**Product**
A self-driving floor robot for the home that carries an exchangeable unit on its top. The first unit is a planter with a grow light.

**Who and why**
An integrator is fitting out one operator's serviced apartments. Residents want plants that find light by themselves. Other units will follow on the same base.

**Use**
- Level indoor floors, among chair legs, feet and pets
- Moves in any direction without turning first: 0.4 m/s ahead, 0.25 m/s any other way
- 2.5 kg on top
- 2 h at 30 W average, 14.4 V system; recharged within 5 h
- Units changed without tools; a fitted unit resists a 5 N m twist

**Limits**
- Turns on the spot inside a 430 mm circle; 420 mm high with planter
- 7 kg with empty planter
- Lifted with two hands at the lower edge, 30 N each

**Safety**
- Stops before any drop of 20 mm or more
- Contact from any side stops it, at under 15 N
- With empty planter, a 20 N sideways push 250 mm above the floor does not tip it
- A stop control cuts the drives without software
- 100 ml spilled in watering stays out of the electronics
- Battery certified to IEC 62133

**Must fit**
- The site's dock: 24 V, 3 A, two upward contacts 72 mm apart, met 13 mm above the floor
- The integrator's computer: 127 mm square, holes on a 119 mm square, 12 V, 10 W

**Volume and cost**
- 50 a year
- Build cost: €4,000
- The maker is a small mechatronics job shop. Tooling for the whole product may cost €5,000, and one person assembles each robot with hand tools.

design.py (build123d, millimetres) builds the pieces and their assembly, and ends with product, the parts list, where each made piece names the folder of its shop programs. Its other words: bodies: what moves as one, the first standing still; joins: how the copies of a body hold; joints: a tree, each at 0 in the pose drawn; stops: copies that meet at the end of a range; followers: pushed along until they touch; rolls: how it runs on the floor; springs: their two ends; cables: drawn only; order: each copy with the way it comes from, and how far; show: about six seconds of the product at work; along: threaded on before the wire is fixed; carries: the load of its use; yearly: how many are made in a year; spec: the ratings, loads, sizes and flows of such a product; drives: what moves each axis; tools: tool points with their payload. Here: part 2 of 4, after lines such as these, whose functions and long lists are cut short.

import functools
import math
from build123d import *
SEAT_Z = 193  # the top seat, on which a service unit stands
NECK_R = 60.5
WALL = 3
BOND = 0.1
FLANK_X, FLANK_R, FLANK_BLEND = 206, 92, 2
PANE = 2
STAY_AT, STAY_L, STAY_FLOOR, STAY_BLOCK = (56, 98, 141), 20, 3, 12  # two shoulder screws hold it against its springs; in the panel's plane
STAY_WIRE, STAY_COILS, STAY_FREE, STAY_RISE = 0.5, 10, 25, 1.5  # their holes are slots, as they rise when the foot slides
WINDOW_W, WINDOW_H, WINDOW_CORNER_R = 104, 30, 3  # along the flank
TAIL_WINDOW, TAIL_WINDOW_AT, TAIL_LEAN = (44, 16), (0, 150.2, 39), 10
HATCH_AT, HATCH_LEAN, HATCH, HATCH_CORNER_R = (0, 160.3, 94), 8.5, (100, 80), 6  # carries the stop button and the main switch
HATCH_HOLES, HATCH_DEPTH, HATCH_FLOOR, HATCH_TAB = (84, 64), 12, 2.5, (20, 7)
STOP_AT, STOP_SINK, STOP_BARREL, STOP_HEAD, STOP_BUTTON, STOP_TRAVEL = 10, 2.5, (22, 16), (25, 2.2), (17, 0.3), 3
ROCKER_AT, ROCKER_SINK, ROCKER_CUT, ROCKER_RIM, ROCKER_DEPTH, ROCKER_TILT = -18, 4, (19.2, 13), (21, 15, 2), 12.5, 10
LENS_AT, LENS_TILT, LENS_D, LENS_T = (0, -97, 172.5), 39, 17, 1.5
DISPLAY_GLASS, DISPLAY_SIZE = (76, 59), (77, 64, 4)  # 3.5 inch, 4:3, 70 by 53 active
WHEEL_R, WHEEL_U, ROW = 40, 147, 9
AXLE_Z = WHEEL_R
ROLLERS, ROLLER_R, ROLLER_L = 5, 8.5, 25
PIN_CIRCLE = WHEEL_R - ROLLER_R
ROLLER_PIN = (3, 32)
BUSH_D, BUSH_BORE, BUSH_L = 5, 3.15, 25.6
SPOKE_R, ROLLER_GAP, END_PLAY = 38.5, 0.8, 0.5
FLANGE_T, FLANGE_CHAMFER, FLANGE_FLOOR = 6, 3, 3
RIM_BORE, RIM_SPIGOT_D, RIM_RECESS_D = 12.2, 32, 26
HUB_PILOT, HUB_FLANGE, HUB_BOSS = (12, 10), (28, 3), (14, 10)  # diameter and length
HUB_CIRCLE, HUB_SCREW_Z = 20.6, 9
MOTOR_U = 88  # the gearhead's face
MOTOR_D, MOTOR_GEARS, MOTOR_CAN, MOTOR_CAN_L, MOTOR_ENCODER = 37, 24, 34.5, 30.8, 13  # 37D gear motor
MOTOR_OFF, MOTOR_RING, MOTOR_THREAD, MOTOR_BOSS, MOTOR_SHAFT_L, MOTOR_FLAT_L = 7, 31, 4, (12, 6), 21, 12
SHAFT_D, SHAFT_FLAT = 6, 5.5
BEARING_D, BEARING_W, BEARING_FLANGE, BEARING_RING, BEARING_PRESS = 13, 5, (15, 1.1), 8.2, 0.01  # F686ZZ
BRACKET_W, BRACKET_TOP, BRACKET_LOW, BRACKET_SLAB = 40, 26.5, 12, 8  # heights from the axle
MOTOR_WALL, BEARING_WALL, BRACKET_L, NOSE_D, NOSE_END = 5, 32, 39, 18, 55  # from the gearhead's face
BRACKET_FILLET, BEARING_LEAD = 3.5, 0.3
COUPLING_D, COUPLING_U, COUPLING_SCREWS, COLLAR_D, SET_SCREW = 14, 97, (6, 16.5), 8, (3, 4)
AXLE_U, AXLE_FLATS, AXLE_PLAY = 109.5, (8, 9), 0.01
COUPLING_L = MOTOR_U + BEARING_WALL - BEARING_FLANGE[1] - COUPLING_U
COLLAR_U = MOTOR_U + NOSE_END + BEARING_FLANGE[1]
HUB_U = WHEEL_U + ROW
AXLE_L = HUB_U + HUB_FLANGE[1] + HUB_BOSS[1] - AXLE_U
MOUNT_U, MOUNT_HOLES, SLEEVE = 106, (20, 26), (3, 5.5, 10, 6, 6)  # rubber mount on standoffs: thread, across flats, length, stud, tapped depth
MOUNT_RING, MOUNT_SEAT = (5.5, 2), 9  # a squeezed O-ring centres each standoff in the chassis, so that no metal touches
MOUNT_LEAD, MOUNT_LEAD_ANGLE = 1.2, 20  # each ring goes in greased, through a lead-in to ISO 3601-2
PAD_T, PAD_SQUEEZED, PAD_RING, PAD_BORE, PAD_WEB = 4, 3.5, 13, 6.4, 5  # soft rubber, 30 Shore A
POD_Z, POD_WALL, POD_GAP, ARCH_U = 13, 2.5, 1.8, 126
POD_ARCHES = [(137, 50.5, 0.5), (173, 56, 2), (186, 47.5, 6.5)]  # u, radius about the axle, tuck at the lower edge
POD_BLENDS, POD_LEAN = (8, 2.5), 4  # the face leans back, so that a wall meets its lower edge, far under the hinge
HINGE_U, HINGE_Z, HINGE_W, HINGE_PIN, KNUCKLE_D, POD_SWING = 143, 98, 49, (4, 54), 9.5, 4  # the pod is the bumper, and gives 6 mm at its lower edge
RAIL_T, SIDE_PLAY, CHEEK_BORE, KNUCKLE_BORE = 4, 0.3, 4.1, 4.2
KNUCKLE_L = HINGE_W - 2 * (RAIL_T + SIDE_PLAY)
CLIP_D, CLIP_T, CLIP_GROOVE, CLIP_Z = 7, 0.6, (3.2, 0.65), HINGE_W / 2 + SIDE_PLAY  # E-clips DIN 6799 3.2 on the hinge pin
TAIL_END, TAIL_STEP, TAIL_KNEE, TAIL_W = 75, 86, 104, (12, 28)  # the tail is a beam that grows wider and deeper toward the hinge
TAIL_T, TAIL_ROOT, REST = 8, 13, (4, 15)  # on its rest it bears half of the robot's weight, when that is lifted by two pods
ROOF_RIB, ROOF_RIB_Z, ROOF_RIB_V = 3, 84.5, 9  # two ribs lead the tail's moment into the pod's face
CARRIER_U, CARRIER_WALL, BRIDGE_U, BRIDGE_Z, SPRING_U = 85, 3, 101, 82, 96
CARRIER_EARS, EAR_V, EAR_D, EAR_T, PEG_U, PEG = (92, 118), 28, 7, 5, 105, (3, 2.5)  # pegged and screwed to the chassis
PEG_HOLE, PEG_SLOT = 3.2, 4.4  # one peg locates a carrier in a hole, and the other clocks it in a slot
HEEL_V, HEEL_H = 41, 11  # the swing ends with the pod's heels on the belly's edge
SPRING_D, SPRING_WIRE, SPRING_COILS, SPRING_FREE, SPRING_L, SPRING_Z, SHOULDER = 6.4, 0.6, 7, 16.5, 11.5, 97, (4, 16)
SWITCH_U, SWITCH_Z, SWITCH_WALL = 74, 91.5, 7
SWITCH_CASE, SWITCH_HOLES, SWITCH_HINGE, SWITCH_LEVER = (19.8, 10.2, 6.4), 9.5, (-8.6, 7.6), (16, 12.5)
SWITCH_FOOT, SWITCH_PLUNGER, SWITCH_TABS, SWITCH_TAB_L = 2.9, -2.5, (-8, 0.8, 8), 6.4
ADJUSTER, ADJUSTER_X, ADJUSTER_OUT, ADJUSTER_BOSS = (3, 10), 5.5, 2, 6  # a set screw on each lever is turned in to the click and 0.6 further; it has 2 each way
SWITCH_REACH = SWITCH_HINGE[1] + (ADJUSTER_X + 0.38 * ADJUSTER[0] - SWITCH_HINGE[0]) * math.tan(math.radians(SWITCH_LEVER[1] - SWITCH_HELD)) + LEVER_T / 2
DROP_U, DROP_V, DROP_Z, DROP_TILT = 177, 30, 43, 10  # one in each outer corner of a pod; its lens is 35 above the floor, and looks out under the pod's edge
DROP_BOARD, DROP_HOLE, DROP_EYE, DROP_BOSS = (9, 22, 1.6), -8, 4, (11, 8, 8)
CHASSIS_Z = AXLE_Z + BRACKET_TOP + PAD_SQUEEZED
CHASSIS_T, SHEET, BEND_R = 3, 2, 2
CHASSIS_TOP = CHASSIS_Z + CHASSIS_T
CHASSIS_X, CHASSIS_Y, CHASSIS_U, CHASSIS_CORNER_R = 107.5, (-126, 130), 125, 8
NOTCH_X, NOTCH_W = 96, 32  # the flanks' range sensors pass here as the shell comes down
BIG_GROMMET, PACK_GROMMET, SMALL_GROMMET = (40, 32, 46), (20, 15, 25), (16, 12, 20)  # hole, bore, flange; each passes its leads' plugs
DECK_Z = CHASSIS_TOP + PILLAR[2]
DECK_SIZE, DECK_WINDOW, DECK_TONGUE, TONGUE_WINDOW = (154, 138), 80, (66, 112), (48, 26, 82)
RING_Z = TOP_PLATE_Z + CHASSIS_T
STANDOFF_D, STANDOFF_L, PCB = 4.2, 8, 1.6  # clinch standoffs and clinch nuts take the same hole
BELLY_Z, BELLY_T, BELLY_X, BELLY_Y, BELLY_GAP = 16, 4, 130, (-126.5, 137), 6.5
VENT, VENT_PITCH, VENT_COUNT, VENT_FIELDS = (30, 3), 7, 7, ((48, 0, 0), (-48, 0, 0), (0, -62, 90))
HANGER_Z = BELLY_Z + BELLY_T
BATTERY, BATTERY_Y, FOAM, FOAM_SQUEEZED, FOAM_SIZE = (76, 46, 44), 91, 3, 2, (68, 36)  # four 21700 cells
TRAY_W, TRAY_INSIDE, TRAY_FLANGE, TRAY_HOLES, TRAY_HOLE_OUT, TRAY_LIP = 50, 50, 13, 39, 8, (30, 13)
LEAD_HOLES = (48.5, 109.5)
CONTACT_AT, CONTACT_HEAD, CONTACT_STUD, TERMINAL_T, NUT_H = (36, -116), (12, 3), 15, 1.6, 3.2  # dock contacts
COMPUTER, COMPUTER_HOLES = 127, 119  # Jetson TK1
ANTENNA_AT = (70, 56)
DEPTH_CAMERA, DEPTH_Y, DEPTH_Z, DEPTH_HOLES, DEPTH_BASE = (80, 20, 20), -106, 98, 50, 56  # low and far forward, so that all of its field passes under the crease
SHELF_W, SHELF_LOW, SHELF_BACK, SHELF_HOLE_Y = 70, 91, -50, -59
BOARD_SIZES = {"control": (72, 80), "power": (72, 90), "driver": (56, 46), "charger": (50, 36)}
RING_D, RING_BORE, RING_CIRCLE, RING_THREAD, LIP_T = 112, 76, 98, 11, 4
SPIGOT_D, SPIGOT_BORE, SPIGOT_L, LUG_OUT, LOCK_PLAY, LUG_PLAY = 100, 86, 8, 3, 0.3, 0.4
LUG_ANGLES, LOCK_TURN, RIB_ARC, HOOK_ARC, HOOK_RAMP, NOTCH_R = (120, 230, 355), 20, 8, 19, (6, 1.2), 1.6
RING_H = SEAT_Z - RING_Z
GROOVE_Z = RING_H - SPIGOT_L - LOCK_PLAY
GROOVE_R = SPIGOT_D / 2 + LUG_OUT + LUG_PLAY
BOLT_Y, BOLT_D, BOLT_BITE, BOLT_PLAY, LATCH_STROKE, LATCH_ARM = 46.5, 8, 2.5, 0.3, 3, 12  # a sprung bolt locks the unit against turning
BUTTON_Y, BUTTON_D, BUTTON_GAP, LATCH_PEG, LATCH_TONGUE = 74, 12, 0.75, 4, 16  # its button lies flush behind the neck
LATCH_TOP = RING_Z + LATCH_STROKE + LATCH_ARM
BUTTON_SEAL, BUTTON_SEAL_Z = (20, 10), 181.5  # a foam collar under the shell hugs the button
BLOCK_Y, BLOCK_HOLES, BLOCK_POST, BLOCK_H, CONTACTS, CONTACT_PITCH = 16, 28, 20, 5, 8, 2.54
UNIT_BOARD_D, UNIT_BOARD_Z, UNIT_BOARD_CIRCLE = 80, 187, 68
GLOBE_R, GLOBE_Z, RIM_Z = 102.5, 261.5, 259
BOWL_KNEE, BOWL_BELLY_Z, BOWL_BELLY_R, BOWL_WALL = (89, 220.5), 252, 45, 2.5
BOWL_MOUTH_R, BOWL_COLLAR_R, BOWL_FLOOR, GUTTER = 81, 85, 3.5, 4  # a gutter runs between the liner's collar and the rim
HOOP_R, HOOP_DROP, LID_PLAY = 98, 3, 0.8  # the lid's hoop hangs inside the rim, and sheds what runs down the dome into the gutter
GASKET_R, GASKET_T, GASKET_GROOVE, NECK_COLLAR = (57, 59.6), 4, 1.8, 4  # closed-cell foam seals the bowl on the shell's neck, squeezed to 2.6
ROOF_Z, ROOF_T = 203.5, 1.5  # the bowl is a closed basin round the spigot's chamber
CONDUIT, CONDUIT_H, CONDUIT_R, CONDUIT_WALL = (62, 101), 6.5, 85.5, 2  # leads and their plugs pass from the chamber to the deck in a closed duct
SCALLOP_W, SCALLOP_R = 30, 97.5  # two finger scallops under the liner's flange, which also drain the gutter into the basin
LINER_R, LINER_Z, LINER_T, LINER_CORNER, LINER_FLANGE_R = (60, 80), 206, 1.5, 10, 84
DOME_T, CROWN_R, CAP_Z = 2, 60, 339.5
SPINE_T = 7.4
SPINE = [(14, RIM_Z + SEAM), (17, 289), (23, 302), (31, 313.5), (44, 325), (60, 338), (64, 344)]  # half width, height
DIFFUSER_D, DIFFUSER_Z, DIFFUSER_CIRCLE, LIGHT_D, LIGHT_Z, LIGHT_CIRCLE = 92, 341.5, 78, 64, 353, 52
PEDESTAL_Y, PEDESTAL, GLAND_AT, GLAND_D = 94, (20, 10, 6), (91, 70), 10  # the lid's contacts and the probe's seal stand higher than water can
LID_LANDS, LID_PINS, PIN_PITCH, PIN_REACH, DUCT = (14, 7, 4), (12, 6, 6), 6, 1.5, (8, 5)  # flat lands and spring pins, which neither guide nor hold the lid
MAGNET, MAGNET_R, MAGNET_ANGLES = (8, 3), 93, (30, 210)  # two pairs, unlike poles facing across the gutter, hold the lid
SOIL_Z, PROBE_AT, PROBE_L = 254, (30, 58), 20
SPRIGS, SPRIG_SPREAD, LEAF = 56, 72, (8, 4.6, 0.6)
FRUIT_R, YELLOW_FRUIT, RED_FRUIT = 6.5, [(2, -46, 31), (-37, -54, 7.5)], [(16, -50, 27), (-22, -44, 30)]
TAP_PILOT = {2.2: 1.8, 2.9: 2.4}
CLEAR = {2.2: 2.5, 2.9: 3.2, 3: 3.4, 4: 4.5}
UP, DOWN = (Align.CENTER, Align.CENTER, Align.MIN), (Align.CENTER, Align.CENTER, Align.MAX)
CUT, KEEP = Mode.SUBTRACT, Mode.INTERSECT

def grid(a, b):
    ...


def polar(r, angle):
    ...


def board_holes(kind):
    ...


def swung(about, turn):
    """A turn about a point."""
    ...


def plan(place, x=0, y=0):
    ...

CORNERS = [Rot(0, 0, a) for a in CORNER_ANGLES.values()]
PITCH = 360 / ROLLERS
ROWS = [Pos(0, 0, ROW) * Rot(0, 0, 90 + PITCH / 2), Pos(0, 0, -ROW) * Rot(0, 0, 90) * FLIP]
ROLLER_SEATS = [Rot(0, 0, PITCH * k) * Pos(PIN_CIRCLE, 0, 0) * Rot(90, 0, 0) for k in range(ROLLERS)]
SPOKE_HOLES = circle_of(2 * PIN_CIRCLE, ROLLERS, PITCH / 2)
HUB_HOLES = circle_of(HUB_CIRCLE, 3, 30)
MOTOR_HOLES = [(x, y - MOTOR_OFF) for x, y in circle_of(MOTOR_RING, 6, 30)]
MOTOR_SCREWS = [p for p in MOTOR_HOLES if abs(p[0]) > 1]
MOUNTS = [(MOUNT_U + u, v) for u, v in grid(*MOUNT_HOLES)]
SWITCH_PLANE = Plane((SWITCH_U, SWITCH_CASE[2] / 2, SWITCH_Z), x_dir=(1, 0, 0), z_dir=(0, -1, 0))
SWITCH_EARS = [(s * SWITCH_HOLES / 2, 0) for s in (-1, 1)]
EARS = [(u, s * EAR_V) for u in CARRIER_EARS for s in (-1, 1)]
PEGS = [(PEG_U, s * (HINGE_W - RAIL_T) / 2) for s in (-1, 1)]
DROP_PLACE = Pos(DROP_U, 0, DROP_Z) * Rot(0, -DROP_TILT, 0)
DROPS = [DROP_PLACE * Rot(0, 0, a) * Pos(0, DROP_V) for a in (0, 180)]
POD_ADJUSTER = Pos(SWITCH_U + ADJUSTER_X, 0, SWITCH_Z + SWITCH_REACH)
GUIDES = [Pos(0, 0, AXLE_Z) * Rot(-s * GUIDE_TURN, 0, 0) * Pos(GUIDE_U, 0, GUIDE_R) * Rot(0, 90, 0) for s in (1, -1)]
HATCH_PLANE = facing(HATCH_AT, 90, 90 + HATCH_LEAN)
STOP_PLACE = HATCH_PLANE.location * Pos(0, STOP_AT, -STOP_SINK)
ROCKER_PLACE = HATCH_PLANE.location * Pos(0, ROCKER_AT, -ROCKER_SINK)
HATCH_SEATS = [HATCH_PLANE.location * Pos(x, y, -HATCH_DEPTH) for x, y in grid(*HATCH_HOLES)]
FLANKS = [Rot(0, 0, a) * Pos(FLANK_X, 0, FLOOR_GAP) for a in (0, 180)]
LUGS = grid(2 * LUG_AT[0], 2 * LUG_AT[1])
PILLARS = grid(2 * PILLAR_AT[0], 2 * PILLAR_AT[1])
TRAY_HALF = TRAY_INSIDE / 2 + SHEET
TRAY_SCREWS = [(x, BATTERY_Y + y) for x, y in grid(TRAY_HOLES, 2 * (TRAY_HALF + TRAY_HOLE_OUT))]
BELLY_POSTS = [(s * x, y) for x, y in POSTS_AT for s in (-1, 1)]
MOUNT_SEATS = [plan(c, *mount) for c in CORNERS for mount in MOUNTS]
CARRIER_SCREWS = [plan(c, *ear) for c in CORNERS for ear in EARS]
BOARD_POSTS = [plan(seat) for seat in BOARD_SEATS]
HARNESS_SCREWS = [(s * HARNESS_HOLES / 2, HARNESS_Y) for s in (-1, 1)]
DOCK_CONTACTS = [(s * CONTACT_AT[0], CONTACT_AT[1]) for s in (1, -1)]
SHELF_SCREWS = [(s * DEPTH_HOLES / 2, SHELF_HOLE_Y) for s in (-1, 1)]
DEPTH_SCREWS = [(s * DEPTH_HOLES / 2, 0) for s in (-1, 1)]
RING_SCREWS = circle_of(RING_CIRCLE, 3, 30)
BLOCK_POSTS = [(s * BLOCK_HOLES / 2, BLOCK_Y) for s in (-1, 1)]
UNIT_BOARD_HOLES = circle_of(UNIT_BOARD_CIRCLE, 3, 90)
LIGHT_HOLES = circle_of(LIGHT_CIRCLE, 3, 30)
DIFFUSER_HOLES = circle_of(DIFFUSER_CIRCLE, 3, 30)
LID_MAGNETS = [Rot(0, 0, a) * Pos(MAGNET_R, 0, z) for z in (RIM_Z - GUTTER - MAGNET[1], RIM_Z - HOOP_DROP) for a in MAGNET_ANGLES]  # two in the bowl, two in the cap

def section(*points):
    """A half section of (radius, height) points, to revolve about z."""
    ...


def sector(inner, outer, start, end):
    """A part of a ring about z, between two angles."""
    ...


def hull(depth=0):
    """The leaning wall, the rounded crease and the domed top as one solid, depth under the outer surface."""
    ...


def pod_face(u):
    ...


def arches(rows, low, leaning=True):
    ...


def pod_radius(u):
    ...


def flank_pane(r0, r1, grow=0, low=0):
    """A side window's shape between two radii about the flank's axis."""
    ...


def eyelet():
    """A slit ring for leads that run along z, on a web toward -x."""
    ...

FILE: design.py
def make_hatch():
    with BuildPart() as hatch:
        with BuildSketch(HATCH_PLANE.offset(-HATCH_DEPTH)):
            RectangleRounded(*HATCH, HATCH_CORNER_R)
        extrude(amount=2 * HATCH_DEPTH)
        add(hull(WALL), mode=CUT)
        with Locations(*HATCH_SEATS):
            Cylinder(5, HATCH_DEPTH, align=UP)
        with Locations(STOP_PLACE * Pos(0, 0, -SHEET)):
            Cylinder(STOP_HEAD[0] / 2 + WALL, HATCH_DEPTH, align=UP)
        with Locations(ROCKER_PLACE * Pos(0, 0, -SHEET)):
            Box(ROCKER_RIM[0] + 2 * WALL, ROCKER_RIM[1] + 2 * WALL, HATCH_DEPTH, align=UP)
        add(hull(), mode=KEEP)
        with Locations(*[seat * Pos(0, 0, HATCH_DEPTH) for seat in HATCH_SEATS]):
            CounterBoreHole(CLEAR[3] / 2, 3.2, HATCH_DEPTH - HATCH_FLOOR, HATCH_DEPTH)
        with Locations(STOP_PLACE):
            Cylinder(STOP_HEAD[0] / 2 + 0.5, HATCH_DEPTH, align=UP, mode=CUT)
            Hole(STOP_BARREL[0] / 2 + 0.15, SHEET)
        with Locations(ROCKER_PLACE):
            Box(ROCKER_RIM[0] + 2, ROCKER_RIM[1] + 2, HATCH_DEPTH, align=UP, mode=CUT)
            Box(ROCKER_CUT[0] + 0.2, ROCKER_CUT[1], SHEET, align=DOWN, mode=CUT)
    return hatch.part


def make_side_window():
    return flank_pane(FLANK_R, FLANK_R + PANE)


def make_pane(size, thick):
    with BuildPart() as pane:
        with BuildSketch():
            RectangleRounded(*size, WINDOW_CORNER_R)
        extrude(amount=thick)
    return pane.part


def make_tail_window():
    return make_pane(TAIL_WINDOW, PANE)


def make_display_glass():
    return make_pane(DISPLAY_GLASS, LENS_T)


def make_button_seal():
    return make_tube(*BUTTON_SEAL, FOAM)


def make_lens_cover():
    with BuildPart() as cover:
        Cylinder(LENS_D / 2, LENS_T, align=UP)
    return cover.part


REST_Z = HINGE_Z - TAIL_T / 2
SHOULDER_Z = SPRING_Z + SPRING_L - SHOULDER[1]


def make_pod():
    (u0, r0, t0), (u1, r1, t1), (u2, r2, t2) = POD_ARCHES
    room = [(u0 - 1, pod_radius(u0 - 1) - POD_WALL, t0), (u1 - 0.6, r1 - POD_WALL - 0.2, t1), (u2 - POD_WALL, r2 - 1.3, t2)]
    top, nose = HINGE_Z + TAIL_T / 2, SWITCH_Z + SWITCH_REACH + ADJUSTER_OUT
    with BuildPart() as pod:
        add(arches(POD_ARCHES, POD_Z))
        for plane, blend in zip((Plane.YZ.offset(u1), pod_face(u2)), POD_BLENDS):
            fillet([e for e in pod.edges().filter_by(plane) if abs(plane.to_local_coords(e @ 0.5).Z) < 0.01 and e.bounding_box().size.Z > 1], blend)
        # the knuckle of the bumper hinge stands on a web
        with Locations((u0, 0, HINGE_Z)):
            Box(HINGE_U + KNUCKLE_D / 2 - 1 - u0, KNUCKLE_L, 15, align=(Align.MIN, Align.CENTER, Align.MAX))
        add(arches(room, POD_Z - 1), mode=CUT)
        with BuildSketch(*[Plane.XZ.offset(v) for v in (ROOF_RIB_V, -ROOF_RIB_V)]):
            Polygon((u0, ROOF_RIB_Z), (u1 - 6, ROOF_RIB_Z), (u2 - 4.5, AXLE_Z + 30), (u2 - 5, AXLE_Z + r2 - 3), (u1 - 1, AXLE_Z + r1 - 3), (u0, AXLE_Z + r0 - 2), align=None)
        extrude(amount=ROOF_RIB / 2, both=True)
        # the tail lies on the carrier, and the set screw in its raised end on the switch's lever
        with BuildPart():
            with BuildSketch(Plane.XZ):
                Polygon((u0, top - TAIL_ROOT), (u0, REST_Z), (HINGE_U, REST_Z), (HINGE_U, top), (TAIL_STEP + 5, top), (TAIL_STEP, nose + ADJUSTER_BOSS),
                        (TAIL_END, nose + ADJUSTER_BOSS), (TAIL_END, nose), (TAIL_STEP - 1, nose), (TAIL_STEP, nose - 1), (TAIL_STEP, REST_Z), (TAIL_KNEE, REST_Z), align=None)
            extrude(amount=TAIL_W[1], both=True)
            with BuildSketch(Plane.XY.offset(top)):
                Polygon((TAIL_END, -TAIL_W[0] / 2), (HINGE_U, -TAIL_W[1] / 2), (HINGE_U, TAIL_W[1] / 2), (TAIL_END, TAIL_W[0] / 2), align=None)
            extrude(amount=2 * TAIL_ROOT, both=True, mode=KEEP)
        with Locations(POD_ADJUSTER):
            Cylinder(2, ADJUSTER[1], align=UP, mode=CUT)  # for an M3 insert
        with Locations(Pos(HINGE_U, 0, HINGE_Z) * Rot(90, 0, 0)):
            Cylinder(KNUCKLE_D / 2, KNUCKLE_L)
            Cylinder(KNUCKLE_BORE / 2, KNUCKLE_L, mode=CUT)
        with Locations((SPRING_U, 0, top)):
            CounterBoreHole(SHOULDER[0] / 2 + 0.6, SPRING_D / 2 + 0.8, top - SPRING_Z, TAIL_T)
        # heels, cut to land flat on the belly's edge
        with BuildSketch(Plane.XY.offset(POD_Z)):
            Polygon((CHASSIS_U, HEEL_V), (u0 + 4, HEEL_V), (u0 + 18, r0 + 0.5), (u0, r0 - 1), (CHASSIS_U, r0 - 2.5), align=None)
            mirror(about=Plane.XZ)
        extrude(amount=HEEL_H)
        with Locations(swung((HINGE_U, 0, HINGE_Z), Rot(0, -POD_SWING, 0)) * Pos(CHASSIS_U, 0, BELLY_Z)):
            Box(20, 4 * r0, 3 * HEEL_H, align=(Align.MAX, Align.CENTER, Align.CENTER), mode=CUT)
        # a boss for each drop sensor, with a rib that squares it, and slit eyelets for their leads
        for side in (-1, 1):
            with Locations(DROP_PLACE * Pos(-3, side * (DROP_V + DROP_HOLE - 1), DROP_BOARD[2])):
                Box(*DROP_BOSS, align=(Align.MIN, Align.CENTER, Align.MIN))
            with Locations(DROP_PLACE * Pos(-3, side * (DROP_V - DROP_BOARD[1] / 2 - 1.1))):
                Box(DROP_BOSS[0], 1.8, DROP_BOARD[2], align=(Align.MIN, Align.CENTER, Align.MIN))
        with Locations(*[drop * Pos(0, DROP_HOLE, DROP_BOARD[2]) for drop in DROPS]):
            Cylinder(TAP_PILOT[2.2] / 2, 6, align=UP, mode=CUT)
        with Locations(*GUIDES):
            add(eyelet())
    return pod.part


def make_pod_carrier():
    """Stands on the chassis astride the drive's rubber mount, and carries the pod's hinge, rest, spring and switch."""
    low, r, thick = CHASSIS_TOP, KNUCKLE_D / 2 + 0.5, SWITCH_CASE[2]
    start = (Align.MIN, Align.CENTER, Align.MIN)
    with BuildPart() as carrier:
        with BuildSketch(Plane.XZ.offset(HINGE_W / 2), Plane.XZ.offset(RAIL_T - HINGE_W / 2)):
            Polygon((CARRIER_U, low), (CHASSIS_U, low), (HINGE_U - 10, HINGE_Z - 8), (HINGE_U, HINGE_Z - r), (HINGE_U, HINGE_Z + r), (CHASSIS_U + 7, HINGE_Z + 2), (CHASSIS_U - 5, SHOULDER_Z),
                    (CARRIER_U, SHOULDER_Z), align=None)
            with Locations((HINGE_U, HINGE_Z)):
                Circle(r)
                Circle(CHEEK_BORE / 2, mode=CUT)
        extrude(amount=-RAIL_T)
        with Locations((CARRIER_U, 0, low)):
            Box(CARRIER_WALL, HINGE_W, SHOULDER_Z - low, align=start)
        with Locations((CARRIER_U, 0, BRIDGE_Z)):
            Box(BRIDGE_U - CARRIER_U, HINGE_W, SHOULDER_Z - BRIDGE_Z, align=start)
        with Locations((TAIL_STEP + 1, 0, SHOULDER_Z)):
            Box(*REST, REST_Z - SHOULDER_Z, align=start)  # the tail's rest
        with Locations((SPRING_U, 0, SHOULDER_Z)):
            Hole(2, 7)  # for an M3 insert
        with Locations((CARRIER_U, thick / 2, low)):
            Box(CARRIER_U - SWITCH_U + SWITCH_CASE[0] / 2 - 1, SWITCH_WALL, SWITCH_Z + 3.5 - low, align=(Align.MAX, Align.MIN, Align.MIN))
        with Locations(SWITCH_PLANE):
            with Locations(*SWITCH_EARS):
                Hole(TAP_PILOT[2.2] / 2, SWITCH_WALL)
        with BuildSketch(Plane.XY.offset(low)):
            for u, v in EARS:
                with Locations((u, math.copysign(HINGE_W / 2, v))):
                    Rectangle(EAR_D, 2 * EAR_V - HINGE_W)
            add(holes(EARS, EAR_D))
            add(holes(EARS, CLEAR[3]), mode=CUT)
        extrude(amount=EAR_T)
        with Locations(*[(u, v, low) for u, v in PEGS]):
            Cylinder(PEG[0] / 2, PEG[1], align=DOWN)
        chamfer(carrier.edges().group_by(Axis.Z)[0], 0.5)
    return carrier.part


def make_pod_pin():
    (d, length), (root, width) = HINGE_PIN, CLIP_GROOVE
    with BuildPart() as pin:
        Cylinder(d / 2, length)
        chamfer(pin.edges().filter_by(GeomType.CIRCLE), 0.3)
        with BuildSketch(Plane.XY.offset(CLIP_Z), Plane.XY.offset(-CLIP_Z - width)):
            Circle(d)
            Circle(root / 2, mode=CUT)
        extrude(amount=width, mode=CUT)
    return pin.part


def make_tube(d, bore, length):
    with BuildPart() as tube:
        Cylinder(d / 2, length, align=UP)
        Cylinder(bore / 2, length, align=UP, mode=CUT)
    return tube.part


def make_bumper_spring():
    return make_tube(SPRING_D, SPRING_D - 2 * SPRING_WIRE, SPRING_L)


def make_panel_spring():
    return make_tube(SPRING_D, SPRING_D - 2 * STAY_WIRE, STAY_L - STAY_FLOOR)


# ================================================================ omni wheel
ROLLER_END_R = math.sqrt(WHEEL_R ** 2 - (ROLLER_L / 2) ** 2) - PIN_CIRCLE


@functools.cache
def roller_seats():
    """Room for one row of rollers, and the grooves that their pins lie in."""
    half = (BUSH_L + END_PLAY) / 2
    with BuildPart() as room:
        with BuildSketch() as pocket:
            with BuildLine():
                inner = PIN_CIRCLE - ROLLER_END_R - ROLLER_GAP + 0.2
                ThreePointArc((inner, -half), (PIN_CIRCLE - ROLLER_R - ROLLER_GAP, 0), (inner, half))
                Polyline((inner, half), (WHEEL_R, half), (WHEEL_R, -half), (inner, -half))
            make_face()
            fillet(pocket.vertices().group_by(Axis.X)[0], 1)
        extrude(amount=ROW + 0.2, both=True)
        with Locations(ROLLER_SEATS[0]):
            Cylinder(ROLLER_PIN[0] / 2 + 0.03, ROLLER_PIN[1] + 0.4)
    return [Rot(0, 0, PITCH * k) * room.part for k in range(ROLLERS)]


def make_wheel_rim():
    bore, spigot, recess = RIM_BORE / 2, RIM_SPIGOT_D / 2, RIM_RECESS_D / 2
    seat = HUB_FLANGE[0] / 2 + 0.3
    with BuildPart() as rim:
        revolve(section((bore, 0), (recess, 0), (recess, -ROW - 2), (spigot - 0.5, -ROW - 2), (spigot, -ROW - 1.5), (spigot, -ROW), (SPOKE_R, -ROW), (SPOKE_R, ROW),
                        (spigot, ROW), (spigot, ROW + 1.5), (spigot - 0.5, ROW + 2), (seat, ROW + 2), (seat, ROW), (bore + 0.5, ROW), (bore, ROW - 0.5)), Axis.Z)
        with Locations(*ROWS):
            add(roller_seats(), mode=CUT)
            with Locations(*SPOKE_HOLES):
                Hole(TAP_PILOT[2.9] / 2, ROW)
        with Locations(*[(x, y, ROW) for x, y in HUB_HOLES]):
            Cylinder(TAP_PILOT[2.9] / 2, ROW, align=DOWN, mode=CUT)
    return rim.part


def make_wheel_flange():
    bore = RIM_SPIGOT_D / 2 + 0.2
    with BuildPart() as flange:
        revolve(section((bore, 0), (SPOKE_R, 0), (SPOKE_R, FLANGE_T - FLANGE_CHAMFER), (SPOKE_R - FLANGE_CHAMFER, FLANGE_T), (bore, FLANGE_T)), Axis.Z)
        add(roller_seats(), mode=CUT)
        with Locations(*[(x, y, FLANGE_T) for x, y in SPOKE_HOLES]):
            CounterBoreHole(CLEAR[2.9] / 2, 3, FLANGE_T - FLANGE_FLOOR)
    return flange.part


def make_roller():
    with BuildPart() as roller:
        with BuildSketch(Plane.XZ) as half:
            with BuildLine():
                ThreePointArc((ROLLER_END_R, -ROLLER_L / 2), (ROLLER_R, 0), (ROLLER_END_R, ROLLER_L / 2))
                Polyline((ROLLER_END_R, ROLLER_L / 2), (BUSH_D / 2, ROLLER_L / 2), (BUSH_D / 2, -ROLLER_L / 2), (ROLLER_END_R, -ROLLER_L / 2))
            make_face()
            fillet(half.vertices().group_by(Axis.X)[-1], 0.6)
        revolve(axis=Axis.Z)
    return roller.part


def make_roller_bush():
    with BuildPart() as bush:
        Cylinder(BUSH_D / 2, BUSH_L)
        Hole(BUSH_BORE / 2)
    return bush.part


def make_hub():
    """z = 0 is the face that bears on the wheel rim."""
    (pilot, deep), (flange, thick), (boss, high) = HUB_PILOT, HUB_FLANGE, HUB_BOSS
    with BuildPart() as hub:
        revolve(section((SHAFT_D / 2, -deep), (pilot / 2 - 0.5, -deep), (pilot / 2, 0.5 - deep), (pilot / 2, 0), (flange / 2, 0), (flange / 2, thick), (boss / 2, thick),
                        (boss / 2, thick + high - 0.5), (boss / 2 - 0.5, thick + high), (SHAFT_D / 2, thick + high)), Axis.Z)
        with Locations(*HUB_HOLES):
            Hole(CLEAR[2.9] / 2, thick)
        with Locations(Pos(0, 0, HUB_SCREW_Z) * Rot(-90, 0, 0)):
            Cylinder(SET_SCREW[0] / 2, boss, align=UP, mode=CUT)  # M3
    return hub.part


# ================================================================ drive
def make_axle():
    r, start, end = (SHAFT_D - AXLE_PLAY) / 2, COLLAR_U - AXLE_U, HUB_U - HUB_PILOT[1] - AXLE_U
    with BuildPart() as axle:
        revolve(section((0, 0), (r - 0.4, 0), (r, 0.4), (r, start), (COLLAR_D / 2, start), (COLLAR_D / 2, end), (r, end), (r, AXLE_L - 0.4), (r - 0.4, AXLE_L), (0, AXLE_L)), Axis.Z)
        for z, length in ((0, AXLE_FLATS[0]), (AXLE_L - AXLE_FLATS[1], AXLE_FLATS[1])):
            with Locations((0, SHAFT_FLAT - SHAFT_D / 2, z)):
                Box(SHAFT_D, SHAFT_D, length, align=(Align.CENTER, Align.MIN, Align.MIN), mode=CUT)
    return axle.part


def make_coupling():
    r, nose = COUPLING_D / 2, COUPLING_L - 1
    with BuildPart() as coupling:
        revolve(section((SHAFT_D / 2, 0), (r, 0), (r, nose - 0.5), (r - 0.5, nose), (COLLAR_D / 2, nose), (COLLAR_D / 2, COUPLING_L), (SHAFT_D / 2, COUPLING_L)), Axis.Z)
        with Locations(*[Pos(0, 0, z) * Rot(-90, 0, 0) for z in COUPLING_SCREWS]):
            Cylinder(SET_SCREW[0] / 2, COUPLING_D, align=UP, mode=CUT)  # M3
    return coupling.part


def make_motor_bracket():
    """z runs out along the axle from the gearhead's face, and -y is up."""
    under, rib, side = BRACKET_SLAB - BRACKET_TOP, NOSE_D / 2 + 1, BRACKET_W / 2
    with BuildPart() as bracket:
        with BuildSketch(Plane.YZ):
            Polygon((-BRACKET_TOP, 0), (BRACKET_LOW, 0), (BRACKET_LOW, MOTOR_WALL), (under, MOTOR_WALL), (under, BEARING_WALL), (BRACKET_LOW, BEARING_WALL),
                    (BRACKET_LOW, BRACKET_L), (-BRACKET_TOP, BRACKET_L), align=None)
        extrude(amount=side, both=True)
        with BuildSketch(Plane.XY.offset(BEARING_WALL)) as rib_outline:  # the bearing wall is a rib, which leaves the wheel room
            with BuildLine():
                Polyline((rib, 0), (rib, under), (side + 5, under), (side + 5, side), (-side - 5, side), (-side - 5, under), (-rib, under), (-rib, 0))
                ThreePointArc((-rib, 0), (0, rib), (rib, 0))
            make_face()
            fillet([v for v in rib_outline.vertices() if abs(v.Y - under) < 0.01 and abs(v.X) < side], BRACKET_FILLET)
        extrude(amount=BRACKET_L - BEARING_WALL, mode=CUT)
        with Locations((0, 0, BRACKET_L)):
            Cylinder(NOSE_D / 2, NOSE_END - BRACKET_L, align=UP)
        Hole(MOTOR_BOSS[0] / 2 + 0.05, MOTOR_WALL)
        with Locations((0, 0, BEARING_WALL)):
            Cylinder((BEARING_D - BEARING_PRESS) / 2, NOSE_END, align=UP, mode=CUT)  # N7, for both bearings
        chamfer([e for e in bracket.edges().filter_by(GeomType.CIRCLE) if abs(2 * e.radius - BEARING_D) < 0.1], BEARING_LEAD)
        with Locations(*MOTOR_SCREWS):
            Hole(CLEAR[3] / 2, MOTOR_WALL)
        with Locations(*[Pos(v, -BRACKET_TOP, u - MOTOR_U) * Rot(-90, 0, 0) for u, v in MOUNTS]):
            Cylinder(1.5, BRACKET_SLAB, align=UP, mode=CUT)  # M3
    return bracket.part

def make_mount_pad():
    with BuildPart() as pad:
        with BuildSketch() as outline:
            Rectangle(MOUNT_HOLES[0] + PAD_WEB, MOUNT_HOLES[1] + PAD_WEB)
            Rectangle(MOUNT_HOLES[0] - PAD_WEB, MOUNT_HOLES[1] - PAD_WEB, mode=CUT)
            with GridLocations(*MOUNT_HOLES, 2, 2):
                Circle(PAD_RING / 2)
                Circle(PAD_BORE / 2, mode=CUT)
        extrude(amount=PAD_T / 2, both=True)
    return pad.part


def make_mount_plate():
    """Clamps the upper rubber pad."""
    with BuildPart() as plate:
        with BuildSketch():
            RectangleRounded(MOUNT_HOLES[0] + PAD_RING, MOUNT_HOLES[1] + PAD_RING, PAD_RING / 2)
            add(holes(grid(*MOUNT_HOLES), CLEAR[3]), mode=CUT)
        extrude(amount=SHEET)
    return plate.part


# ================================================================ frame
def holes(places, d):
    with BuildSketch() as pattern:
        with Locations(*places):
            Circle(d / 2)
    return pattern.sketch


def octagon(half_width, ends):
    """The frame's plan, cut off at each drive corner."""
    with BuildSketch() as outline:
        with Locations((0, sum(ends) / 2)):
            Rectangle(2 * half_width, ends[1] - ends[0])
        Rectangle(2 * CHASSIS_U, 2 * CHASSIS_U, rotation=45, mode=KEEP)
    return outline.sketch


def make_chassis():
    flare = MOUNT_LEAD * math.tan(math.radians(MOUNT_LEAD_ANGLE))
    with BuildPart() as chassis:
        with BuildSketch() as outline:
            add(octagon(CHASSIS_X, CHASSIS_Y))
            fillet(outline.vertices(), CHASSIS_CORNER_R)
            with PolarLocations(NOTCH_X, 2):
                RectangleRounded(NOTCH_W, NOTCH_W, 3, align=(Align.MIN, Align.CENTER), mode=CUT)
            Circle(BIG_GROMMET[0] / 2, mode=CUT)
            add(holes([LEAD_HOLES], PACK_GROMMET[0]), mode=CUT)
            add(holes(MOUNT_SEATS, MOUNT_SEAT), mode=CUT)
            add(holes([plan(c, *PEGS[0]) for c in CORNERS], PEG_HOLE), mode=CUT)
            with Locations(*[c * Pos(*PEGS[1]) for c in CORNERS]):
                SlotOverall(PEG_SLOT, PEG_HOLE, rotation=90, mode=CUT)
            add(holes(LUGS + PILLARS, CLEAR[4]), mode=CUT)
            add(holes(BELLY_POSTS, CLEAR[3]), mode=CUT)
            add(holes(BOARD_POSTS, STANDOFF_D), mode=CUT)
            add(holes(TRAY_SCREWS + CARRIER_SCREWS, 3), mode=CUT)  # M3
        extrude(amount=CHASSIS_T)
        with Locations(*[(x, y, CHASSIS_T) for x, y in MOUNT_SEATS]):
            Cone(MOUNT_SEAT / 2, MOUNT_SEAT / 2 + flare, MOUNT_LEAD, align=DOWN, mode=CUT)
    return chassis.part


def make_deck():
    with BuildPart() as deck:
        with BuildSketch():
            RectangleRounded(*DECK_SIZE, 5)
            RectangleRounded(*DECK_TONGUE, 5, align=(Align.CENTER, Align.MIN))
            Circle(DECK_WINDOW / 2, mode=CUT)
            with Locations((0, TONGUE_WINDOW[2])):
                RectangleRounded(*TONGUE_WINDOW[:2], 5, mode=CUT)
            add(holes(PILLARS, CLEAR[4]), mode=CUT)
            add(holes(SHELF_SCREWS, CLEAR[3]), mode=CUT)
            add(holes([*grid(COMPUTER_HOLES, COMPUTER_HOLES), ANTENNA_AT, *HARNESS_SCREWS], STANDOFF_D), mode=CUT)
        extrude(amount=SHEET)
    return deck.part


def make_top_plate():
    with BuildPart() as plate:
        with BuildSketch():
            Circle(RING_D / 2)
            for x, y in PILLARS[:2]:
                SlotCenterPoint((0, 0), (x, y), 12)
            SlotCenterPoint((0, BUTTON_Y / 2), (0, BUTTON_Y), LATCH_TONGUE)
            add(holes([(0, BUTTON_Y)], LATCH_PEG + 2 * BOLT_PLAY), mode=CUT)
            with Locations((0, -BLOCK_Y)):
                RectangleRounded(52, 32, 8, mode=CUT)  # air for the computer's fan
            add(holes(PILLARS + RING_SCREWS, CLEAR[4]), mode=CUT)
            add(holes(BLOCK_POSTS, STANDOFF_D), mode=CUT)
            add(holes([(0, BLOCK_Y)], SMALL_GROMMET[0]), mode=CUT)
        extrude(amount=CHASSIS_T)
    return plate.part


def bent(path, width, plane):
    """A strip of sheet along the middle line path, rounded at each bend."""
    with BuildPart() as strip:
        with BuildSketch(plane):
            with BuildLine():
                FilletPolyline(*path, radius=BEND_R + SHEET / 2)
            trace(line_width=SHEET)
        extrude(amount=width / 2, both=True)
    return strip.part


HANGER_H = CHASSIS_Z - HANGER_Z
LIP_X = BATTERY[0] / 2 + 0.5 + SHEET / 2


def make_battery_tray():
    mid, wall, out = SHEET / 2, TRAY_HALF - SHEET / 2, TRAY_HALF + TRAY_FLANGE
    with BuildPart() as tray:
        add(bent([(-out, HANGER_H - mid), (-wall, HANGER_H - mid), (-wall, mid), (wall, mid), (wall, HANGER_H - mid), (out, HANGER_H - mid)], TRAY_W, Plane.YZ))
        add(bent([(-LIP_X, TRAY_LIP[1]), (-LIP_X, mid), (LIP_X, mid), (LIP_X, TRAY_LIP[1])], TRAY_LIP[0], Plane.XZ))
        with Locations(*[(x, y - BATTERY_Y, HANGER_H) for x, y in TRAY_SCREWS]):
            Hole(CLEAR[3] / 2, SHEET)
    return tray.part


def make_battery_pad():
    return make_pane(FOAM_SIZE, FOAM)


def make_camera_bracket():
    """z = 0 is the deck's underside, y = 0 the face that the camera is screwed to."""
    mid = SHEET / 2
    with BuildPart() as bracket:
        add(bent([(SHELF_BACK - DEPTH_Y, -mid), (mid, -mid), (mid, SHELF_LOW - DECK_Z)], SHELF_W, Plane.YZ))
        with Locations(*[(x, y - DEPTH_Y) for x, y in SHELF_SCREWS]):
            Hole(STANDOFF_D / 2, SHEET)
        with Locations(*[Pos(x, 0, DEPTH_Z - DECK_Z) * Rot(90, 0, 0) for x, _ in DEPTH_SCREWS]):
            Hole(CLEAR[3] / 2, SHEET)
    return bracket.part


def make_belly_cover():
    with BuildPart() as cover:
        with BuildSketch() as outline:
            add(octagon(BELLY_X, BELLY_Y))
            with Locations(*[plan(f) for f in FLANKS]):
                Circle(FLANK_R + BELLY_GAP, mode=CUT)
            fillet(outline.vertices(), 2)
            with Locations(*[Pos(x, y) * Rot(0, 0, turn) for x, y, turn in VENT_FIELDS]):
                with GridLocations(0, VENT_PITCH, 1, VENT_COUNT):
                    SlotOverall(*VENT, mode=CUT)
            add(holes(BELLY_POSTS, CLEAR[3]), mode=CUT)
            add(holes(DOCK_CONTACTS, CLEAR[4]), mode=CUT)
        extrude(amount=BELLY_T)
    return cover.part


def make_dock_contact():
    r, high = CONTACT_HEAD[0] / 2, CONTACT_HEAD[1]
    with BuildPart() as contact:
        revolve(section((0, -high), (r - 2, -high), (r, 2 - high), (r, 0), (1.5, 0), (1.5, 1.5), (2, 1.5), (2, CONTACT_STUD - 0.5), (1.5, CONTACT_STUD), (0, CONTACT_STUD)), Axis.Z)  # M4 with its relief
    return contact.part


def make_connector_ring():
    """The bayonet socket: three hooks pass the lip's notches and turn under it, until their ribs meet the notches' ends."""
    r, mouth, lip = RING_D / 2, SPIGOT_D / 2 + LOCK_PLAY, RING_H - LIP_T
    with BuildPart() as ring:
        revolve(section((RING_BORE / 2, 0), (r, 0), (r, RING_H - 0.5), (r - 0.5, RING_H), (mouth + 0.5, RING_H), (mouth, RING_H - 0.5), (mouth, lip), (GROOVE_R, lip),
                        (GROOVE_R, GROOVE_Z), (RING_BORE / 2, GROOVE_Z)), Axis.Z)
        extrude(Pos(0, 0, lip) * bayonet_notches(), LIP_T, mode=CUT)
        with Locations(*RING_SCREWS):
            Hole(2, RING_THREAD)  # M4
            Hole(1.65, RING_THREAD + 3)
        # the latch's bolt slides in a hole, and its arm in a slot
        with Locations((0, BOLT_Y)):
            Cylinder((BOLT_D + BOLT_PLAY) / 2, GROOVE_Z, align=UP, mode=CUT)
            Box(BOLT_D + BOLT_PLAY, r, LATCH_TOP - RING_Z, align=(Align.CENTER, Align.MIN, Align.MIN), mode=CUT)
    return ring.part


def make_latch():
    """Its button draws the bolt out of the unit's spigot. The spring sits round the peg, under the button."""
    low = RING_Z + LATCH_STROKE
    with BuildPart() as latch:
        with Locations((0, BUTTON_Y, low)):
            Cylinder(BUTTON_D / 2, SEAT_Z - low, align=UP)
        add(hull(), mode=KEEP)
        with BuildSketch(Plane.XY.offset(low)):
            SlotCenterPoint((0, (BOLT_Y + BUTTON_Y) / 2), (0, BOLT_Y), BOLT_D - BOLT_PLAY)
        extrude(amount=LATCH_ARM)
        with Locations((0, BOLT_Y, low)):
            Cylinder((BOLT_D - BOLT_PLAY) / 2, SEAT_Z - SPIGOT_L + BOLT_BITE - low, align=UP)
        chamfer(latch.faces().filter_by(Plane.XY).sort_by(Axis.Z)[-1].edges(), 0.4)
        with Locations((0, BUTTON_Y, RING_Z + SPRING_L)):
            Cylinder(SPRING_D / 2 + 0.5, SPRING_L, align=DOWN, mode=CUT)
            Cylinder(LATCH_PEG / 2, SPRING_L + CHASSIS_T + 1, align=DOWN)
        chamfer(latch.edges().group_by(Axis.Z)[0], 0.5)
    return latch.part


def bayonet_notches():
    with BuildSketch() as notches:
        for a in LUG_ANGLES:
            add(sector(SPIGOT_D / 2 - 6, GROOVE_R - 0.05, a - RIB_ARC - LOCK_TURN, a))
        fillet(notches.vertices(), NOTCH_R)
    return notches.sketch


def make_board(kind):
    with BuildPart() as board:
        with BuildSketch():
            RectangleRounded(*BOARD_SIZES[kind], 3)
            add(holes(board_holes(kind), 3.2), mode=CUT)
        extrude(amount=PCB)
    return board.part


def make_control_board():
    return make_board("control")


def make_power_board():
    return make_board("power")


def make_driver_board():
    return make_board("driver")


def make_charger_board():
    return make_board("charger")


def make_round_board(d, places):
    with BuildPart() as board:
        with BuildSketch():
            Circle(d / 2)
            add(holes(places, 2.7), mode=CUT)
        extrude(amount=PCB)
    return board.part


def make_planter_board():
    return make_round_board(UNIT_BOARD_D, UNIT_BOARD_HOLES)


def make_light_board():
    return make_round_board(LIGHT_D, LIGHT_HOLES)


# ================================================================ planter; z = 0 is the floor of the room
def bayonet_lug():
    """A rib that ends at angle 0, and ahead of it a hook whose ramp draws the unit down. z = 0 is the spigot's end."""
    root, reach, high, (run, rise) = SPIGOT_D / 2 - 4, SPIGOT_D / 2 + LUG_OUT, SPIGOT_L - LIP_T - LUG_PLAY, HOOK_RAMP
    with BuildPart() as lug:
        extrude(sector(root, reach, -RIB_ARC / 2, HOOK_ARC), high, dir=(0, 0, 1))
        with Locations(Rot(0, 0, HOOK_ARC) * Pos(reach, 0, high - rise) * Rot(-math.degrees(math.atan(rise / run)), 0, 0)):
            Box(4 * run, 3 * run, high, align=UP, mode=CUT)
        with BuildSketch() as rib:
            add(sector(root, reach, -RIB_ARC, 0))
            fillet(rib.vertices(), NOTCH_R)
        extrude(amount=SPIGOT_L)
    return lug.part


def conduit(grow, play):
    """The duct along the inside of the bowl, from the spigot's chamber to the deck: its room, or with its walls."""
    high, start, slope = CONDUIT_H + grow, (NECK_R, SEAT_Z + BOWL_FLOOR), math.atan2(BOWL_KNEE[1] - SEAT_Z, BOWL_KNEE[0] - NECK_R)
    bend, r = (start[0] - high * math.tan(slope / 2), start[1] + high), CONDUIT_R - grow
    with BuildPart() as duct:
        with BuildSketch(Plane.XZ.rotated((0, 0, CONDUIT[0] - play))):
            Polygon((SPIGOT_BORE / 2 - 1 + grow, start[1]), (GLOBE_R, start[1]), (GLOBE_R, RIM_Z), (r, RIM_Z), (r, bend[1] + (r - bend[0]) * math.tan(slope)), bend,
                    (SPIGOT_BORE / 2 - 1 + grow, bend[1]), align=None)
            add(bowl_inside(), mode=KEEP)
        revolve(axis=Axis.Z, revolution_arc=CONDUIT[1] - CONDUIT[0] + 2 * play)
    return duct.part


def bowl_inside():
    """A half section of the room inside the bowl's wall."""
    w, floor, under = BOWL_WALL, SEAT_Z + BOWL_FLOOR, RIM_Z - GUTTER - BOWL_WALL
    knee = (BOWL_KNEE[0] - 0.7 * w, BOWL_KNEE[1] + 0.7 * w)
    with BuildSketch() as half:
        with BuildLine():
            Polyline(knee, (NECK_R, floor), (0, floor), (0, under), (GLOBE_R - w, under), (GLOBE_R - w, BOWL_BELLY_Z))
            RadiusArc((GLOBE_R - w, BOWL_BELLY_Z), knee, BOWL_BELLY_R - w)
        make_face()
    return half.sketch


def make_bowl():
    w, spigot, bore, low = BOWL_WALL, SPIGOT_D / 2, SPIGOT_BORE / 2, SEAT_Z - SPIGOT_L
    rim, gutter, (inner, outer) = GLOBE_R - DOME_T, RIM_Z - GUTTER, GASKET_R
    with BuildPart() as bowl:
        with BuildSketch(Plane.XZ):
            with BuildLine():
                Polyline((bore, SEAT_Z + w), (bore, low), (spigot - 0.6, low), (spigot, low + 0.6), (spigot, SEAT_Z), (NECK_R, SEAT_Z), BOWL_KNEE)
                RadiusArc(BOWL_KNEE, (GLOBE_R, BOWL_BELLY_Z), -BOWL_BELLY_R)
                Polyline((GLOBE_R, BOWL_BELLY_Z), (GLOBE_R, RIM_Z), (rim, RIM_Z), (rim, gutter), (BOWL_COLLAR_R, gutter), (BOWL_COLLAR_R, RIM_Z),
                         (BOWL_MOUTH_R, RIM_Z), (BOWL_MOUTH_R, gutter - w), (bore, gutter - w), (bore, SEAT_Z + w))
            make_face()
            add(bowl_inside(), mode=CUT)
            with Locations(((inner + outer) / 2, SEAT_Z)):
                Rectangle(outer - inner + 2 * BOND, 2 * GASKET_GROOVE, mode=CUT)  # groove for the gasket
        revolve(axis=Axis.Z)
        # bayonet lugs and the notch for the latch's bolt
        with Locations(*[Pos(0, 0, low) * Rot(0, 0, a) for a in LUG_ANGLES]):
            add(bayonet_lug())
        with Locations((0, BOLT_Y, low)):
            Box(BOLT_D + 2 * BOLT_PLAY, 2 * BOLT_D, BOLT_BITE + 0.5, align=UP, mode=CUT)
        # the spigot's chamber is roofed, and open only to the duct
        revolve(section((bore, SEAT_Z), (bore + w, SEAT_Z), (bore + w, ROOF_Z + ROOF_T), (0, ROOF_Z + ROOF_T), (0, ROOF_Z), (bore, ROOF_Z)), Axis.Z)
        add(conduit(CONDUIT_WALL, 2.5))
        add(conduit(0, 0), mode=CUT)
        # arms for the board
        with BuildSketch(Plane.XY.offset(UNIT_BOARD_Z + PCB)):
            for x, y in UNIT_BOARD_HOLES:
                SlotCenterPoint((x * 1.17, y * 1.17), (x, y), 6)
            add(holes(UNIT_BOARD_HOLES, TAP_PILOT[2.2]), mode=CUT)
        extrude(amount=6)
        with BuildSketch(Plane.XY.offset(RIM_Z)):
            SlotOverall(2 * SCALLOP_R, SCALLOP_W)
        extrude(amount=-GUTTER - w, mode=CUT)
        # pedestals for the lid's contacts, which keys the spine's foot, and for the probe's seal
        high = PEDESTAL[2] + GUTTER
        with Locations((0, PEDESTAL_Y, gutter + high)):
            Box(*PEDESTAL[:2], high, align=DOWN)
            Box(LID_LANDS[0] + 2 * BOND, LID_LANDS[1] + 2 * BOND, LID_LANDS[2], align=DOWN, mode=CUT)
            Box(LID_LANDS[0] - 4, LID_LANDS[1], high + w, align=DOWN, mode=CUT)
        with Locations((*polar(*GLAND_AT), gutter + high)):
            Cylinder(GLAND_D / 2 + 1.5, high, align=DOWN)
            Hole(GLAND_D / 2 + BOND / 2, high + w)
        # the lid's magnets lie flush in the gutter's floor
        with Locations(*LID_MAGNETS[:2]):
            with Locations((0, 0, -1.5)):
                Cylinder(MAGNET[0] / 2 + 1.5, MAGNET[1] + 1, align=UP)
            Cylinder(MAGNET[0] / 2 + BOND, MAGNET[1], align=UP, mode=CUT)
    return bowl.part


def make_neck_gasket():
    return make_tube(2 * GASKET_R[1], 2 * GASKET_R[0], GASKET_T)


def liner_form(grow):
    """The liner's inside, grown by grow, as (radius, height) points."""
    lean = (LINER_R[1] - LINER_R[0]) / (RIM_Z - LINER_Z)
    out = (grow - LINER_T) * math.hypot(1, lean)
    low, high = LINER_Z + LINER_T - grow, RIM_Z + LINER_T - grow
    return [(0, low), (LINER_R[0] + out + lean * (low - LINER_Z), low), (LINER_R[1] + out + lean * (high - RIM_Z), high)]


def make_liner():
    inner, outer = liner_form(0), liner_form(LINER_T)
    with BuildPart() as liner:
        with BuildSketch(Plane.XZ) as half:
            Polygon(*outer, (LINER_FLANGE_R, RIM_Z), (LINER_FLANGE_R, RIM_Z + LINER_T), *inner[::-1], align=None)
            for point, r in ((inner[1], LINER_CORNER), (outer[1], LINER_CORNER + LINER_T), (inner[2], 1 + LINER_T), (outer[2], 1)):
                fillet(half.vertices().sort_by_distance(point)[0], r)
        revolve(axis=Axis.Z)
    return liner.part


def globe(r, low):
    """The planter's round top, with a straight skirt down to low."""
    with BuildPart() as ball:
        with BuildSketch(Plane.XZ):
            with BuildLine():
                RadiusArc((r, GLOBE_Z), (0, GLOBE_Z + r), -r)
                Polyline((0, GLOBE_Z + r), (0, low), (r, low), (r, GLOBE_Z))
            make_face()
        revolve(axis=Axis.Z)
    return ball.part


def make_dome():
    with BuildPart() as dome:
        add(globe(GLOBE_R, RIM_Z + BOND))
        add(globe(GLOBE_R - DOME_T, RIM_Z - 1), mode=CUT)
        Cylinder(CROWN_R, GLOBE_Z + GLOBE_R, align=UP, mode=CUT)
    return dome.part


CAP_R = GLOBE_R - DOME_T - BOND
DUCT_R = CAP_R - SPINE_T / 2
PINS_Z = RIM_Z + PEDESTAL[2] + PIN_REACH


def make_cap():
    """The crown that holds the grow light, the spine that brings its lead up from the bowl, and the hoop that is sealed into the dome's skirt."""
    height = lambda sphere, r: GLOBE_Z + math.sqrt(sphere ** 2 - r ** 2)
    crown, mouth, roof, ledge = CROWN_R - 0.4, DIFFUSER_D / 2, GLOBE_R - WALL, DIFFUSER_Z + PANE
    rim = math.sqrt(CAP_R ** 2 - (CAP_Z - GLOBE_Z) ** 2)
    spigot, foot, drip = GLOBE_R - DOME_T - LID_PLAY, SPINE[0][1], RIM_Z - HOOP_DROP
    with BuildPart() as cap:
        with BuildSketch(Plane.XZ):
            with BuildLine():
                Spline(*SPINE)
                Spline(*[(-x, z) for x, z in SPINE])
                for x, z in (SPINE[0], SPINE[-1]):
                    Line((-x, z), (x, z))
            make_face()
        extrude(amount=-GLOBE_R)
        add(globe(CAP_R, RIM_Z - 1), mode=KEEP)
        add(globe(CAP_R - SPINE_T, RIM_Z - 2), mode=CUT)
        Cylinder(mouth + 3, GLOBE_Z + GLOBE_R, align=UP, mode=CUT)
        with BuildSketch(Plane.XZ):
            with BuildLine():
                RadiusArc((0, GLOBE_Z + GLOBE_R), (crown, height(GLOBE_R, crown)), GLOBE_R)
                Line((crown, height(GLOBE_R, crown)), (crown, height(CAP_R, crown)))
                RadiusArc((crown, height(CAP_R, crown)), (rim, CAP_Z), CAP_R)
                Polyline((rim, CAP_Z), (mouth + 0.4, CAP_Z), (mouth + 0.4, ledge), (mouth - 2, ledge), (mouth - 2, ledge + 1.5), (mouth + 6, ledge + 1.5), (mouth + 6, height(roof, mouth + 6)))
                RadiusArc((mouth + 6, height(roof, mouth + 6)), (0, GLOBE_Z + roof), -roof)
                Line((0, GLOBE_Z + roof), (0, GLOBE_Z + GLOBE_R))
            make_face()
        revolve(axis=Axis.Z)
        revolve(section((HOOP_R, drip), (spigot - 0.7, drip), (spigot, drip + 0.7), (spigot, foot), (CAP_R, foot), (CAP_R, GLOBE_Z), (HOOP_R, GLOBE_Z - 1)), Axis.Z)
        for places, z, high in ((LIGHT_HOLES, LIGHT_Z, 6), (DIFFUSER_HOLES, ledge, 11)):
            with Locations(*[(x, y, z) for x, y in places]):
                Cylinder(2.75, high, align=UP)
                Cylinder(TAP_PILOT[2.2] / 2, 5.5, align=UP, mode=CUT)
        # blocks inside the hoop hold magnets over the bowl's
        with Locations(*LID_MAGNETS[2:]):
            Box(2 * (HOOP_R + 0.6 - MAGNET_R), MAGNET[0] + 3, MAGNET[1] + 1, align=UP)
            Cylinder(MAGNET[0] / 2 + BOND, MAGNET[1], align=UP, mode=CUT)
        # the foot stands astride the bowl's pedestal, under a boss for the spring pins
        with Locations((0, PEDESTAL_Y, PINS_Z)):
            Box(PEDESTAL[0] + 2 * LID_PLAY, 2 * PEDESTAL[1], 2 * PEDESTAL[2], align=DOWN, mode=CUT)
            with Locations((0, -1)):
                Box(LID_PINS[0] + 4, LID_PINS[1] + 3, LID_PINS[2] + 8, align=UP)
            Box(LID_PINS[0] + 2 * BOND, LID_PINS[1] + 2 * BOND, LID_PINS[2], align=UP, mode=CUT)
            Box(DUCT[0], LID_PINS[1], LID_PINS[2] + 6, align=UP, mode=CUT)
        with BuildSketch(Plane(Pos(0, 0, GLOBE_Z) * Rot(6, 0, 0))):
            with Locations((0, DUCT_R)):
                RectangleRounded(*DUCT, 0.5)
        revolve(axis=Axis((0, 0, GLOBE_Z), (1, 0, 0)), revolution_arc=58, mode=CUT)  # duct for the lead and its plug
        with Locations((0, mouth, DIFFUSER_Z + PANE / 2)):
            Box(DUCT[0], 6, 3, align=UP, mode=CUT)  # the diffuser's ledge is notched at the duct's mouth
    return cap.part


def make_diffuser():
    with BuildPart() as diffuser:
        Cylinder(DIFFUSER_D / 2, PANE, align=UP)
        with Locations(*DIFFUSER_HOLES):
            Hole(CLEAR[2.2] / 2)
    return diffuser.part


def make_soil():
    floor, corner, top = liner_form(-0.1)
    r = corner[0] + (top[0] - corner[0]) * (SOIL_Z - corner[1]) / (top[1] - corner[1])
    with BuildPart() as soil:
        with BuildSketch(Plane.XZ) as half:
            Polygon((0, floor[1] - 0.1), (corner[0], floor[1] - 0.1), (r, SOIL_Z), (0, SOIL_Z), align=None)
            fillet(half.vertices().sort_by_distance(corner)[0], LINER_CORNER + 0.5)
        revolve(axis=Axis.Z)
        with Locations((*PROBE_AT, SOIL_Z)):
            Box(10.1, PCB + 0.1, PROBE_L, align=DOWN, mode=CUT)
    return soil.part


@functools.cache
def sprig(height):
    length, width, thick = LEAF
    with BuildSketch() as leaf:
        Polygon((0, 0), (0.35 * length, -width / 2), (0.8 * length, -width / 2.5), (length, 0), (0.8 * length, width / 2.5), (0.35 * length, width / 2), align=None)
    with BuildPart() as shoot:
        Cylinder(0.8, height, align=UP)
        for k, z in enumerate(range(height - 2, max(height - 44, 14), -4)):
            extrude(Pos(0, 0, z) * Rot(0, 0, 137.5 * k) * Rot(0, -48, 0) * Rot(25, 0, 0) * leaf.sketch, thick)
    return shoot.part


def make_plants():
    """The owner's plants: a low cushion of foliage, with shoots that stand tallest at the sides, and nests for the fruit."""
    with BuildPart() as plants:
        revolve(section((0, 0), (SPRIG_SPREAD + 2, 0), (SPRIG_SPREAD + 2, 4), (60, 4), (58, 14), (46, 27), (26, 36), (0, 38)), Axis.Z)
        shoots = []
        for k in range(1, SPRIGS + 1):
            r, turn = SPRIG_SPREAD * math.sqrt(k / SPRIGS), 137.5 * k
            x, y = polar(r, turn)
            if math.dist((x, y), PROBE_AT) > 16 and all(math.dist((1.1 * x, 1.1 * y), fruit[:2]) > 15 for fruit in YELLOW_FRUIT + RED_FRUIT):
                height = 40 if abs(y) > 42 else 50 if r > 62 or abs(x) < 30 else 60 if r > 50 else 70
                shoots.append(Rot(0, 0, turn) * Pos(r, 0, 1) * Rot(0, r / 5, 0) * sprig(height - 4 * (r > 66)))
        add(shoots)
        with Locations(PROBE_AT):
            Cylinder(7, 30, align=UP, mode=CUT)
        with Locations(*[(x, y, z - FRUIT_R) for x, y, z in YELLOW_FRUIT + RED_FRUIT]):
            Cylinder(FRUIT_R + 0.1, 4 * FRUIT_R, align=UP, mode=CUT)
    return plants.part


def make_fruit():
    with BuildPart() as fruit:
        Sphere(FRUIT_R)
    return fruit.part


# ================================================================ bought units
def make_gear_motor():
    end = -MOTOR_GEARS - MOTOR_CAN_L
    with BuildPart() as motor:
        with Locations((0, -MOTOR_OFF)):
            Cylinder(MOTOR_D / 2, MOTOR_GEARS, align=DOWN)
            Cylinder(MOTOR_CAN / 2, -end, align=DOWN)
        fillet(motor.edges().group_by(Axis.Z)[0], 2)
        with Locations(*MOTOR_HOLES):
            Hole(1.5, MOTOR_THREAD)
        Cylinder(MOTOR_BOSS[0] / 2, MOTOR_BOSS[1], align=UP)
        Hole(SHAFT_D / 2 + 0.03, MOTOR_BOSS[1])
        with Locations((0, -MOTOR_OFF, end)):
            Cylinder(5, 2.5, align=DOWN)
            with Locations((0, 0, -2.5)):
                Cylinder(MOTOR_CAN / 2 - 1, PCB, align=DOWN)  # encoder board
                Cylinder(7, MOTOR_ENCODER - 2.5, align=DOWN)  # its magnet
                with Locations((0, -11)):
                    Box(15, 6, 7, align=DOWN)  # six-way socket
    return motor.part


def make_gear_motor_shaft():
    with BuildPart() as shaft:
        with Locations((0, 0, MOTOR_SHAFT_L)):
            Cylinder(SHAFT_D / 2 - AXLE_PLAY / 2, MOTOR_SHAFT_L + MOTOR_BOSS[1] - 0.1, align=DOWN)
            chamfer(shaft.edges().group_by(Axis.Z)[-1], 0.4)
            with Locations((0, SHAFT_FLAT - SHAFT_D / 2)):
                Box(SHAFT_D, SHAFT_D, MOTOR_FLAT_L, align=(Align.CENTER, Align.MIN, Align.MAX), mode=CUT)
    return shaft.part


def make_bearing_outer():
    r, (flange, thick), bore = BEARING_D / 2, BEARING_FLANGE, BEARING_RING / 2 + 0.03
    with BuildPart() as ring:
        revolve(section((bore, 0.3), (r - 1, 0.3), (r - 1, 0), (flange / 2, 0), (flange / 2, thick), (r, thick), (r, BEARING_W - 0.3), (r - 0.3, BEARING_W), (r - 1, BEARING_W), (r - 1, BEARING_W - 0.3), (bore, BEARING_W - 0.3)), Axis.Z)
    return ring.part


def make_bumper_switch():
    length, high, thick = SWITCH_CASE
    top = high - SWITCH_FOOT
    with BuildPart() as case:
        with Locations((0, top - high / 2)):
            Box(length, high, thick, align=UP)
        chamfer(case.edges().filter_by(Axis.Z), 0.4)
        with GridLocations(SWITCH_HOLES, 0, 2, 1):
            Hole(2.35 / 2)
        with Locations((SWITCH_PLUNGER, top - 1.4, thick / 2)):
            Box(3.1, 2.8, 2.1, mode=CUT)  # the plunger's guide
        with Locations((*SWITCH_HINGE, thick / 2)):
            Cylinder(0.65, 3.8, mode=CUT)  # groove for the lever's hinge
        with BuildSketch(Plane.XY.offset(thick - 1.2)):
            with Locations((0, top - high / 2)):
                Rectangle(length, high)
                Rectangle(length - 0.4, high - 0.4, mode=CUT)
        extrude(amount=0.15, mode=CUT)  # joint of case and cover
    return case.part
